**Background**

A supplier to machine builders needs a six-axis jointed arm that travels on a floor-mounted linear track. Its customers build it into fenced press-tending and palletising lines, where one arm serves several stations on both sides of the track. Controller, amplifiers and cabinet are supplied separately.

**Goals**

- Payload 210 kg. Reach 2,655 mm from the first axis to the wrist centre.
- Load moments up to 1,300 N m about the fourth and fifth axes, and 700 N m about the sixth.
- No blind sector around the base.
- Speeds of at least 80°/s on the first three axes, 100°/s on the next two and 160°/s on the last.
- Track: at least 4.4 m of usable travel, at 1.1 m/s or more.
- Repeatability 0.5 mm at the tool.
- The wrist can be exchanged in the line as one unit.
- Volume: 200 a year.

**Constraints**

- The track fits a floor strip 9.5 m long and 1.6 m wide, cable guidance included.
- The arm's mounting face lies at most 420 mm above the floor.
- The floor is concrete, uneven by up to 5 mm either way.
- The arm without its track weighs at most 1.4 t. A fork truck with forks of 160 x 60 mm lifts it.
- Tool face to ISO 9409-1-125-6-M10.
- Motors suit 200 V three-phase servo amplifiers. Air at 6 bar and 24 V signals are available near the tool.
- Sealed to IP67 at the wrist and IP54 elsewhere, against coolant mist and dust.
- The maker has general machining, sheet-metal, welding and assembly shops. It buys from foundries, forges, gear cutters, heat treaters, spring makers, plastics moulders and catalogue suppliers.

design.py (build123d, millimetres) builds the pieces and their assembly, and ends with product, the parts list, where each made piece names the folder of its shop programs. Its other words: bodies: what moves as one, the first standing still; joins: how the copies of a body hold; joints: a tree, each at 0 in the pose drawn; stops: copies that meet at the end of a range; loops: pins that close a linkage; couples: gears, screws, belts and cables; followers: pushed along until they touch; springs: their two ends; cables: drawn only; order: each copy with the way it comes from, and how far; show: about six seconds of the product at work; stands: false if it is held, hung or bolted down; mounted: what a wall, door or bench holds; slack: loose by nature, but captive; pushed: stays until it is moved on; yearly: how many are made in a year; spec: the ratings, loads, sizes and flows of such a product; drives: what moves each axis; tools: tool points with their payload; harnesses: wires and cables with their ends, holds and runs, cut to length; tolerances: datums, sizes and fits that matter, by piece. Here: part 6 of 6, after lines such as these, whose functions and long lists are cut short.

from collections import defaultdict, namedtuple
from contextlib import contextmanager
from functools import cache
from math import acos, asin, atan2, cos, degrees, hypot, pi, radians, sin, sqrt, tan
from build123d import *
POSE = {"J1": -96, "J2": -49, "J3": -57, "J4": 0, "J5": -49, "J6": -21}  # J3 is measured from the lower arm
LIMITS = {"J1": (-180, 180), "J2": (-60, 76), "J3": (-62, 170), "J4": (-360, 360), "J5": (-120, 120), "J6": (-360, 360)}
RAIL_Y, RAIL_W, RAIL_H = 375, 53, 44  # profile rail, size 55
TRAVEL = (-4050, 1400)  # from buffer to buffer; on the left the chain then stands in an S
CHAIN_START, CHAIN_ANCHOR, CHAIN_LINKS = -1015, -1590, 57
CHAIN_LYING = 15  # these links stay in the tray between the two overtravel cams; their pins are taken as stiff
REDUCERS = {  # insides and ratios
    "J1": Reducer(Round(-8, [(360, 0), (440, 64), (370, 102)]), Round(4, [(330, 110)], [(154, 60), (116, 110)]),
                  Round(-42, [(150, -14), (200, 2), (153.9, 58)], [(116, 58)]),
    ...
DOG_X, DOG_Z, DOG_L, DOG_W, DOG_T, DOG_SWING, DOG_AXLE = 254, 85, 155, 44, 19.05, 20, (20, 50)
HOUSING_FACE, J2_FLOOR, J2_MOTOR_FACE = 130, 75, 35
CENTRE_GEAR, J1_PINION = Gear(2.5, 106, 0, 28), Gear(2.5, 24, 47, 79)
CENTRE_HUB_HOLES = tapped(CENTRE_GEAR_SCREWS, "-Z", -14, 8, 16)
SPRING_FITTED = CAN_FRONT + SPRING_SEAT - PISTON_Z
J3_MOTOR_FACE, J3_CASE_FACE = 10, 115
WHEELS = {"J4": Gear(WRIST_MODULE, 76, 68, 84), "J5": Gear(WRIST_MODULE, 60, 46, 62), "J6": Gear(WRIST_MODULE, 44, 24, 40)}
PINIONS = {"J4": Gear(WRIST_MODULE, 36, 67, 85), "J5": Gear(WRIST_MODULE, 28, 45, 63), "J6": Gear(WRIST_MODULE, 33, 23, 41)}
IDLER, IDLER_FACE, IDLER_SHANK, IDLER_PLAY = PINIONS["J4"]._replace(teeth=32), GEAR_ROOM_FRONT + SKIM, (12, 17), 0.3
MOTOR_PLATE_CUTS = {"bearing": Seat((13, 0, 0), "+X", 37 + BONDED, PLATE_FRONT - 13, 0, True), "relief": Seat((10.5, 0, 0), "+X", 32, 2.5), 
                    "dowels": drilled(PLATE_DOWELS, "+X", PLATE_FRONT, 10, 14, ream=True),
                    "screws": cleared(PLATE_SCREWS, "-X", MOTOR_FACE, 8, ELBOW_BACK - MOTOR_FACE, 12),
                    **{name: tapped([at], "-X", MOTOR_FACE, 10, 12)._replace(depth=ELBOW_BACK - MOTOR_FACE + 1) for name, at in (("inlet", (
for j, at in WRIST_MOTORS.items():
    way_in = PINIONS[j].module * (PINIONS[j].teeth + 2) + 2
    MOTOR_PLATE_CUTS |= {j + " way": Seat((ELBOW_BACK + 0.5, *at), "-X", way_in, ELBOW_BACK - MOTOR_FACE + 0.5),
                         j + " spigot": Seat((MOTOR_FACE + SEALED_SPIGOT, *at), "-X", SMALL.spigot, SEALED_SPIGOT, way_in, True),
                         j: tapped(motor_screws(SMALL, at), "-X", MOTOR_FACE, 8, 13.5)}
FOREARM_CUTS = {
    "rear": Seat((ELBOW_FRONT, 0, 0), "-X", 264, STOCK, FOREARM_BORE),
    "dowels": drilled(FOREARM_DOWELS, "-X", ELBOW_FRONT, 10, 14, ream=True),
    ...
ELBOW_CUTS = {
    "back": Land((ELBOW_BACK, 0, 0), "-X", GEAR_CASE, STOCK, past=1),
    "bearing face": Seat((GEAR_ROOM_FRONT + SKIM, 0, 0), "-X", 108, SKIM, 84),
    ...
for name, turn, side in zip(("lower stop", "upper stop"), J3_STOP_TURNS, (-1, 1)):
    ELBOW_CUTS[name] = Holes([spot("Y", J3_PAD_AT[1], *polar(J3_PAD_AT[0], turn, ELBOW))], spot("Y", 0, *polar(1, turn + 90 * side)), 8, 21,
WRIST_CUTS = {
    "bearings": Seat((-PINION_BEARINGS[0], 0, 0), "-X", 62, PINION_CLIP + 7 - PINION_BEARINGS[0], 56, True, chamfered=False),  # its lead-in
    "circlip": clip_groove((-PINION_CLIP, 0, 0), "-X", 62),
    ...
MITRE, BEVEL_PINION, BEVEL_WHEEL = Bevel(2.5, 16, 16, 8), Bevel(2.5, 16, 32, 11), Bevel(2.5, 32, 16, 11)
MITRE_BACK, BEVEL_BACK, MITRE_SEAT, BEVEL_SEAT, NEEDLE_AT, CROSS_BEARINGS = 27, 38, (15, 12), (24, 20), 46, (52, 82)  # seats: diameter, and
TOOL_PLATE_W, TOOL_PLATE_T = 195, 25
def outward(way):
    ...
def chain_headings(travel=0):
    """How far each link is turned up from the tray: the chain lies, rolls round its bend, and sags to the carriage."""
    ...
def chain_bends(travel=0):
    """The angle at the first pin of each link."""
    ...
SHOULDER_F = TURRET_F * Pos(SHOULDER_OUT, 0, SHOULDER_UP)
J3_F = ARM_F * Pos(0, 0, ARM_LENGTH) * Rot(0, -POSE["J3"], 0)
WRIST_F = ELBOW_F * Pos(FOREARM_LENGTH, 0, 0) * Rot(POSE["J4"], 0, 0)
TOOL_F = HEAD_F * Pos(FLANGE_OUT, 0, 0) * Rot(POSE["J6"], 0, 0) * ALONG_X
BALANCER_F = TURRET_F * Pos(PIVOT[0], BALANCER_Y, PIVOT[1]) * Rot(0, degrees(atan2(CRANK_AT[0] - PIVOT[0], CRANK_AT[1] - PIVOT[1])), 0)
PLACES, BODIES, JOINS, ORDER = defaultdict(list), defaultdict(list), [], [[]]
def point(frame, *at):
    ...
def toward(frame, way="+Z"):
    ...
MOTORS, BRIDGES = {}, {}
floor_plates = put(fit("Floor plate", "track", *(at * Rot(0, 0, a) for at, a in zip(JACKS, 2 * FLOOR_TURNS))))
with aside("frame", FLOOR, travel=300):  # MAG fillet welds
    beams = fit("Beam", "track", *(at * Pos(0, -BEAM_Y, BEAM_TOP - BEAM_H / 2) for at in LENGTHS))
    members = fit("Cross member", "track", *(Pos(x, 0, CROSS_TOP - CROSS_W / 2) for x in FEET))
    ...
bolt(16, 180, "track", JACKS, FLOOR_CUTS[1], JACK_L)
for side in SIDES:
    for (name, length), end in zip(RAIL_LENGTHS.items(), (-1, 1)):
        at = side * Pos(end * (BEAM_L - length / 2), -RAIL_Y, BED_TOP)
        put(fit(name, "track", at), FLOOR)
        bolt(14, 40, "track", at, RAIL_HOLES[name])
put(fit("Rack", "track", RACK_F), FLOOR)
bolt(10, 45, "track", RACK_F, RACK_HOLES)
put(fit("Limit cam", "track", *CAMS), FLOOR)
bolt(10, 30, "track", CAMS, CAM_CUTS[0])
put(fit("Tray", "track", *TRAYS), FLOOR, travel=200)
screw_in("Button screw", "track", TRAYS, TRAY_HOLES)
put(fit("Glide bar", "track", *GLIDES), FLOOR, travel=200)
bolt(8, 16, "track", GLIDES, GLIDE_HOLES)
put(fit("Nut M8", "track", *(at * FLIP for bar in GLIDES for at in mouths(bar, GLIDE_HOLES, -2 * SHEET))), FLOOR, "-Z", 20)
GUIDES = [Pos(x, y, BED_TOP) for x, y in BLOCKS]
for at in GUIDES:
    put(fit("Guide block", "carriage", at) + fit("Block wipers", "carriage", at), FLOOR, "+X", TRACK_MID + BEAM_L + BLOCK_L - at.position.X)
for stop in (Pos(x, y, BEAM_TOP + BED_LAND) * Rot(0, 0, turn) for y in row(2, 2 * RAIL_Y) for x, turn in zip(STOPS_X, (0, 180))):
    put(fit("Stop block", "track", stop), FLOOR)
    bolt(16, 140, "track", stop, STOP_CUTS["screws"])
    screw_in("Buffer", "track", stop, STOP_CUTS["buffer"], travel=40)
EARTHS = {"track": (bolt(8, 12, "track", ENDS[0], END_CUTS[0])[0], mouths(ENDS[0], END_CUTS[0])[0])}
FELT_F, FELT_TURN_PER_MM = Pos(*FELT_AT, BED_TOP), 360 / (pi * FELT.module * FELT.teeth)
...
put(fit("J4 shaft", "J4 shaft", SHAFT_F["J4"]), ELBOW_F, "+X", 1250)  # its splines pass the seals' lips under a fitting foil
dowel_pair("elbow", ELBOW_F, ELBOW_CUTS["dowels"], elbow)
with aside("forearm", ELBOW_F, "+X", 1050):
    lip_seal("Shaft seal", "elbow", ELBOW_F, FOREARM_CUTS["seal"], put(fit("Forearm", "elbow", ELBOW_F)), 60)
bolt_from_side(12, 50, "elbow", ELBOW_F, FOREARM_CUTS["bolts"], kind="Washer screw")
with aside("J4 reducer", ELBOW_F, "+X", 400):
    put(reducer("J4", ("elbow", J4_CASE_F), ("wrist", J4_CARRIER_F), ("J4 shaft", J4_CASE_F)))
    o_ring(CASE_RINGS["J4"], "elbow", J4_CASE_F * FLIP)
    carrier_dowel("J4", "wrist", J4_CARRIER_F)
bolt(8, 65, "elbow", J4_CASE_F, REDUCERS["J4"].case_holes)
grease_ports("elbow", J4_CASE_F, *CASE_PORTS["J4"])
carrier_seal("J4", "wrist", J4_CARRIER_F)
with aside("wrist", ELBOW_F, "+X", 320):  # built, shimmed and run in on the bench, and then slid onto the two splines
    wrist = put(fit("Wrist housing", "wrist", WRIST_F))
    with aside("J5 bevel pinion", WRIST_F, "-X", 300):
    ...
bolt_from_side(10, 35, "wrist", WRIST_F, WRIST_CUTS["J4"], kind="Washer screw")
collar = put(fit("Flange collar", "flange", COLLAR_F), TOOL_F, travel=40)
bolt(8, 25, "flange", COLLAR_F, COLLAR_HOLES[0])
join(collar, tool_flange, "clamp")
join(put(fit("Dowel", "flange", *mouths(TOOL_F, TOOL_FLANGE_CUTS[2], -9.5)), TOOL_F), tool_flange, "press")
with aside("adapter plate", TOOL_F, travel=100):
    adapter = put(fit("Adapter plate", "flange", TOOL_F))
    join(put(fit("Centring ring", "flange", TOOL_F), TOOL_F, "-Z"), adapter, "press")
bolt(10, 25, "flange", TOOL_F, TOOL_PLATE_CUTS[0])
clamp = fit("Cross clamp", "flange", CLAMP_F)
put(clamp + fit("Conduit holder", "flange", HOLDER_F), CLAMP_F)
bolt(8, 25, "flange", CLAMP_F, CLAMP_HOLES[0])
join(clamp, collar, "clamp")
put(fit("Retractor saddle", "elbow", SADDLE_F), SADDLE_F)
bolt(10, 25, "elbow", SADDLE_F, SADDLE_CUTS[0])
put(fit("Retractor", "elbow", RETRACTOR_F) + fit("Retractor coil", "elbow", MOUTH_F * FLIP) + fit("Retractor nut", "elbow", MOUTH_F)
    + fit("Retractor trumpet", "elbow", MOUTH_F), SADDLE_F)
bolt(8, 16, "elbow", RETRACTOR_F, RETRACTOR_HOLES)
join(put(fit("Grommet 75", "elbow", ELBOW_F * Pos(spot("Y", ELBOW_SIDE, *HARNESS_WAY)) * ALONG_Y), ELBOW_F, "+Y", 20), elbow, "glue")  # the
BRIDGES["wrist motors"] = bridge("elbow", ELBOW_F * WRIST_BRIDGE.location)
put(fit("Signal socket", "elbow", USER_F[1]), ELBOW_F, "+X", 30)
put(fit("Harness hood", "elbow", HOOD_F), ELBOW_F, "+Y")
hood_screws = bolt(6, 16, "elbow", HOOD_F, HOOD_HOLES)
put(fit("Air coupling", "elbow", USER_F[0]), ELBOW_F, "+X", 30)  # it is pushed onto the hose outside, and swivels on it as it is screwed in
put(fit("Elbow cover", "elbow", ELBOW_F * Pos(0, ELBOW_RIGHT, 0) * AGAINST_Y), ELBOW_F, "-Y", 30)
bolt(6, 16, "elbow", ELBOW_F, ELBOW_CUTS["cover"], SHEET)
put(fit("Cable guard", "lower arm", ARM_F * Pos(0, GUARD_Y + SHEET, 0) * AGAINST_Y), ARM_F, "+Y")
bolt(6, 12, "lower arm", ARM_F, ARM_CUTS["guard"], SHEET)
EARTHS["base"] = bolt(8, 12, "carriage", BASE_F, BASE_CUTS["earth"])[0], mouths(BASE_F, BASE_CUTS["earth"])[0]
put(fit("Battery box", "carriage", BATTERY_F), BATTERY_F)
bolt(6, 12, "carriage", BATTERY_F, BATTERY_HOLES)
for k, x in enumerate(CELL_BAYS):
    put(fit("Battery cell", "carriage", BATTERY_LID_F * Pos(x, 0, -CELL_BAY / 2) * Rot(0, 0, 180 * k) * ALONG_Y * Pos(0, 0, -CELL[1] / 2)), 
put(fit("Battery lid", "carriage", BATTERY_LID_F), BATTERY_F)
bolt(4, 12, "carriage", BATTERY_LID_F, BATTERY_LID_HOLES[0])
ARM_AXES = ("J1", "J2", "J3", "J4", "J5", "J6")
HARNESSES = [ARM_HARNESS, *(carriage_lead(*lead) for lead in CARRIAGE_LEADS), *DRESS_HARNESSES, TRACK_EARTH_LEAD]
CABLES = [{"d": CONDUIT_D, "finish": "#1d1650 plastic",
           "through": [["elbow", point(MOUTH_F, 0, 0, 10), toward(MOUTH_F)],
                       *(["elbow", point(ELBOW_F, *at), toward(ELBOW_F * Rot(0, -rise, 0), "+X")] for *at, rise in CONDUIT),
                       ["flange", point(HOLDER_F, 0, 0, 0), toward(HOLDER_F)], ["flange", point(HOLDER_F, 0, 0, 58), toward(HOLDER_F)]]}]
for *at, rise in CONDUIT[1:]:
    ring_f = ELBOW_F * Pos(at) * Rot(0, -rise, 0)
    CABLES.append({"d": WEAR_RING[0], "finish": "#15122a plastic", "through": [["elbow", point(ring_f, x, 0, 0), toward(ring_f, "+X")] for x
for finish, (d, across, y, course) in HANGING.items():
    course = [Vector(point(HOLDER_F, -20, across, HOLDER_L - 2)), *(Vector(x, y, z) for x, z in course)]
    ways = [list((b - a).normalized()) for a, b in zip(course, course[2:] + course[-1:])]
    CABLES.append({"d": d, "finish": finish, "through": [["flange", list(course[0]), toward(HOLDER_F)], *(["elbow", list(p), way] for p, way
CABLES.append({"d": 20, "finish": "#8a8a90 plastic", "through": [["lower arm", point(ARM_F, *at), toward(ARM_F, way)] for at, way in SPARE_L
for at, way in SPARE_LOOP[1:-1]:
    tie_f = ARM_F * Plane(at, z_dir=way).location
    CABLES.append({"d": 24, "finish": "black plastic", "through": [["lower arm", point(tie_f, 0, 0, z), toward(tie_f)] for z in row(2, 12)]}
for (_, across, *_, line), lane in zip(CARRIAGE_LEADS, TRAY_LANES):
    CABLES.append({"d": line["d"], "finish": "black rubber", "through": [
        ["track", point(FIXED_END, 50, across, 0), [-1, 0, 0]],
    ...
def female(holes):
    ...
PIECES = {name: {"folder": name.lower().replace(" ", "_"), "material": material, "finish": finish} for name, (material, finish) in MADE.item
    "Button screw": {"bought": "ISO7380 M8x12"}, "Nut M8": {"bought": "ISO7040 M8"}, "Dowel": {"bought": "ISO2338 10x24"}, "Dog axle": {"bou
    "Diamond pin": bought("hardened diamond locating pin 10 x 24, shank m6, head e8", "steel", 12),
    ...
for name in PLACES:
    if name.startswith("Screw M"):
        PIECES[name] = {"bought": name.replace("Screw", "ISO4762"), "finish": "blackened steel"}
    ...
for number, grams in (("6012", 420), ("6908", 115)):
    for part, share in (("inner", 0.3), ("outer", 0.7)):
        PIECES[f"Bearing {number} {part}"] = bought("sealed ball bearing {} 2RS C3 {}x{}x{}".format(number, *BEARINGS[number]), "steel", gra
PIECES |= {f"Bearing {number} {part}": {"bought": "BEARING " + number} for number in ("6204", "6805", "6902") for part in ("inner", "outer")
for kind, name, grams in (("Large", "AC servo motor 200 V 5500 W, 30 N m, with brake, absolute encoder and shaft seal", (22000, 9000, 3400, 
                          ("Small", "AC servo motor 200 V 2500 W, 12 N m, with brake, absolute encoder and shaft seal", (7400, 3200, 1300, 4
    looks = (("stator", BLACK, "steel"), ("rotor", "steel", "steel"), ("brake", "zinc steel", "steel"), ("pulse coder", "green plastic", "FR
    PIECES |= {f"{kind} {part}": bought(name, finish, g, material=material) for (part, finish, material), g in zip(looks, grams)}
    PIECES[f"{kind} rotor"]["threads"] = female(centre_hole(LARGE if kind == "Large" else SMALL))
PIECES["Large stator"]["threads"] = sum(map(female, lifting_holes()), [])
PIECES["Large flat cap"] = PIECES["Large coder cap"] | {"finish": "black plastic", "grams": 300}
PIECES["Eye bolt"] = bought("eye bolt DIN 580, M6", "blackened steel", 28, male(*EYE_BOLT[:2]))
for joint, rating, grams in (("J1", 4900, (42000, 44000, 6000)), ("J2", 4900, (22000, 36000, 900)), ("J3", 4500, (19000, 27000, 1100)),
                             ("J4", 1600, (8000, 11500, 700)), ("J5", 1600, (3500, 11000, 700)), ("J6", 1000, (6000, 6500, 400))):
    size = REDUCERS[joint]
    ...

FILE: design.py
PIECES["J1 reducer input"]["threads"] = female(CENTRE_HUB_HOLES)


def hinge(name, on, moves, frame, way="+Z"):
    travel = {"range": [limit - POSE[name] for limit in LIMITS[name]]} if name in LIMITS else {}
    return {"name": name, "type": "hinge", "on": on, "moves": moves, "at": point(frame, 0, 0, 0), "axis": toward(frame, way)} | travel


def couple(follows, drive, ratio, follower, driver, unit=False):
    return {"follows": follows, "drive": drive, "ratio": ratio, "between": [follower, driver]} | ({"unit": True} if unit else {})


def reduced(follows, joint, output="carrier"):
    return couple(follows, joint, REDUCERS[joint].ratio, f"{joint} reducer input-1", f"{joint} reducer {output}-1", True)


def drive(axis, rated, peak, speed, **more):
    return {"joint": axis, "by": [MOTORS[axis]["stator"], MOTORS[axis]["rotor"]], "rated": rated, "peak": peak, "speed": speed, "brake": True} | more


def dowel_places(*cuts):
    return {"general": "ISO 2768-mK", "features": [{"at": list(Vector(p) - outward(cut.way) * 5), "size": "H7", "position": 0.05} for cut in cuts for p in cut.points]}


def chain_hinge(k):
    """The pin between a link and the one before it."""
    return hinge(LINK_BODIES[k], LINK_BODIES[k - 1], LINK_BODIES[k], LINK_F[k], "+Y")


def swing(pose, seconds):
    return {"move": dict(zip(ARM_AXES, pose[1:])), "seconds": seconds}


def traverse(start, end, steps, seconds):
    """The carriage runs while the arm swings. At each step every link of the chain takes the angle that keeps the last eye on the tow pin."""
    moves = []
    for step in range(1, steps + 1):
        move = {axis: a + (b - a) * step / steps for axis, a, b in zip(("track", *ARM_AXES), start, end)}
        move |= {body: bend - drawn for body, bend, drawn in zip(LINK_BODIES, chain_bends(move["track"]), chain_bends()) if body != "track"}
        moves.append({"move": {joint: round(value, 3) for joint, value in move.items()}, "seconds": round(seconds / steps, 2), "steady": True})
    return moves


LOWER_RUN = range(CHAIN_LYING, chain_headings().count(0))
HOME, OVER_PICK, PICK = 7 * (0,), (1110, 6, 62, 24, 4, -10, 18), (1110, 6, 79, 15, 4, -18, 18)  # track, J1 to J6
OVER_PLACE, PLACE = (-1665, 186, 40, 50, 60, 30, 70), (-1665, 186, 95, 75, 4, -14, 70)
product = {
    "name": "Six-axis arm, 210 kg, on a floor track",
    "yearly": 200,
    "pieces": PIECES,
    "bodies": dict(BODIES),
    "joins": JOINS,

    "joints": [
        {"name": "track", "type": "slide", "on": "track", "moves": "carriage", "at": point(GUIDES[2], 0, 0, RAIL_H / 2), "axis": [1, 0, 0], "range": list(TRAVEL)},
        hinge("J1", "carriage", "turret", J1_CASE_F, "-Z"),
        hinge("J2", "turret", "lower arm", SHOULDER_F * Pos(0, HOUSING_FACE, 0), "+Y"),
        hinge("J3", "lower arm", "elbow", J3_F * Pos(0, J3_CASE_FACE, 0), "-Y"),
        hinge("J4", "elbow", "wrist", J4_CASE_F),
        hinge("J5", "wrist", "head", WRIST_F, "-Y"),
        hinge("J6", "head", "flange", J6_CASE_F),
        hinge("track pinion", "carriage", "track pinion", GEARBOX_F),
        hinge("felt pinion", "carriage", "felt pinion", FELT_F),
        hinge("stop dog", "carriage", "stop dog", DOG_F, "-Z") | {"range": [0, 2 * DOG_SWING]},
        hinge("J1 gear", "carriage", "J1 gear", CENTRE_GEAR_F),
        hinge("J4 shaft", "elbow", "J4 shaft", PLACES["Bearing 6012 inner"][0]),
        hinge("J4 idler", "elbow", "J4 idler", PLACES["Needle bearing"][0]),
        hinge("J5 input", "wrist", "J5 input", J5_CARRIER_F, "-Z"),
        hinge("J5 shaft", "wrist", "J5 shaft", PLACES["Bearing 6908 inner"][1], "-Z"),
        hinge("J6 input", "head", "J6 input", J6_CASE_F),
        hinge("lay shaft", "head", "lay shaft", LAY_F * Pos(0, 0, CROSS_BEARINGS[0])),
        hinge("cross shaft", "head", "cross shaft", CROSS_F * Pos(0, 0, CROSS_BEARINGS[0])),  # its bearings are in the wrist's sleeve; its turn is counted from the head
        hinge("J6 shaft", "elbow", "J6 shaft", PLACES["Bearing 6805 inner"][0]),
        *(hinge(axis + " motor", m["body"], axis + " motor", m["place"]) for axis, m in MOTORS.items()),
        hinge("balancer", "turret", "balancer", BALANCER_F, "+Y"),
        {"name": "balancer rod", "type": "slide", "on": "balancer", "moves": "balancer rod", "at": point(COVER_F, 0, 0, 0), "axis": toward(BALANCER_F)},
        # The chain's links are loose on their pins, between stops inside them; the tray lays those of the lower run flat
        *map(chain_hinge, LOWER_RUN), *(chain_hinge(k) | {"slack": True} for k in range(LOWER_RUN[-1] + 1, CHAIN_LINKS))],
    # The arm's ranges are the controller's; the hard stops of J1, J2 and J3 stand some 2 degrees beyond both ends
    "stops": [*({"joint": "track", "at": end, "between": ["Carriage-1", f"Buffer-{k + 1}"]} for k, end in enumerate(TRAVEL)),
              *({"joint": "stop dog", "at": end, "between": ["Stop dog-1", "Base-1"]} for end in (0, 2 * DOG_SWING)),
              *({"joint": joint, "at": end - POSE[joint], "between": [stop, "Lower arm-1"]}
                for joint, end, stop in (("J2", 78.5, "Stop pad-1"), ("J2", -62, "Stop pad-2"), ("J3", -64, "Elbow pad-1"), ("J3", 172, "Elbow pad-2")))],
    "followers": [{"joint": "stop dog", "between": ["Stop dog-1", "Stop pin-1"], "pushed": True},
                  *({"joint": LINK_BODIES[k], "between": [links[k], "Tray-2"], "pushed": True} for k in LOWER_RUN)],
    "loops": [{"between": ["balancer rod", "lower arm"], "at": point(EYE_F, 0, 0, 0), "axis": toward(EYE_F, "+Y")}],
    "springs": [{"copy": name + "-1", "from": ["balancer rod", point(at, 0, 0, 0)], "to": ["balancer", point(at, 0, 0, SPRING_FITTED)]} for name, at in SPRING_SEATS.items()],
    "couples": [
        couple("track pinion", "track", -TURN_PER_MM, "Track pinion-1", "Rack-1"),
        couple("felt pinion", "track", -FELT_TURN_PER_MM, "Felt pinion-1", "Rack-1"),
        couple("track motor", "track pinion", -10, "Gearbox input-1", "Gearbox output-1", True),
        reduced("J1 gear", "J1", "case"),
        couple("J1 motor", "J1 gear", CENTRE_GEAR.teeth / J1_PINION.teeth * (1 - 1 / REDUCERS["J1"].ratio), "J1 pinion-1", "Centre gear-1"),  # the motor rides round the gear
        reduced("J2 motor", "J2"),
        reduced("J3 motor", "J3"),
        reduced("J4 shaft", "J4"),
        reduced("J5 input", "J5", "case"),
        couple("J5 shaft", "J5 input", BEVEL_WHEEL.teeth / BEVEL_PINION.teeth, "J5 bevel pinion-1", "J5 bevel wheel-1"),
        reduced("J6 input", "J6"),
        couple("lay shaft", "J6 input", -1, "Mitre gear-3", "Mitre gear-4"),
        couple("cross shaft", "lay shaft", -1, "Wrist spur-1", "Wrist spur-2"),
        couple("J6 shaft", "cross shaft", 1, "Mitre gear-1", "Mitre gear-2"),
        couple("J4 idler", "J4 shaft", -WHEELS["J4"].teeth / IDLER.teeth, "J4 idler-1", "J4 wheel-1"),
        couple("J4 motor", "J4 idler", -IDLER.teeth / PINIONS["J4"].teeth, "J4 pinion-1", "J4 idler-1"),
        # J4 carries the J5 and J6 trains round, and J5 the J6 train; the controller adds these turns at the motors, and the couples leave them out
        *(couple(j + " motor", j + " shaft", -WHEELS[j].teeth / PINIONS[j].teeth, j + " pinion-1", j + " wheel-1") for j in ("J5", "J6"))],
    "drives": [drive("track", 6000, 11900, 1300), drive("J1", 4500, 11000, 95), drive("J2", 4900, 12250, 90), drive("J3", 4500, 9300, 95),
               drive("J4", 1600, 3500, 120), drive("J5", 1550, 3400, 120, **{"with": "J4"}), drive("J6", 1000, 2000, 190, **{"with": "J5"})],  # J6 with J4 too
    "tolerances": {"Elbow housing": dowel_places(ELBOW_CUTS["plate dowels"], ELBOW_CUTS["dowels"]), "Motor plate": dowel_places(MOTOR_PLATE_CUTS["dowels"]),
                   "Forearm": dowel_places(FOREARM_CUTS["dowels"]), "Wrist housing": dowel_places(WRIST_CUTS["J4 dowel"], WRIST_CUTS["J5 dowel"])},
    "stands": False,  # bolted down inside a fenced cell, whose gate stops the drives
    "mounted": floor_plates,  # each by two M16 anchors, which belong to the site
    "tools": [{"on": "Adapter plate-1", "at": point(TOOL_F, 0, 0, TOOL_PLATE_T), "payload_kg": 210}],
    "harnesses": HARNESSES,
    "cables": CABLES,
    "order": ORDER[0],
    "show": [*traverse(HOME, OVER_PICK, 12, 1.2), swing(PICK, 0.6), *traverse(PICK, OVER_PLACE, 30, 3), swing(PLACE, 1)],
    "spec": {"grams": 3_900_000,
             "volts": 200, "loads": [{"on": "Adapter plate-1", "newtons": 2060, "way": [0, 0, -1], "at": point(TOOL_F, 0, 0, TOOL_PLATE_T)}]},
}
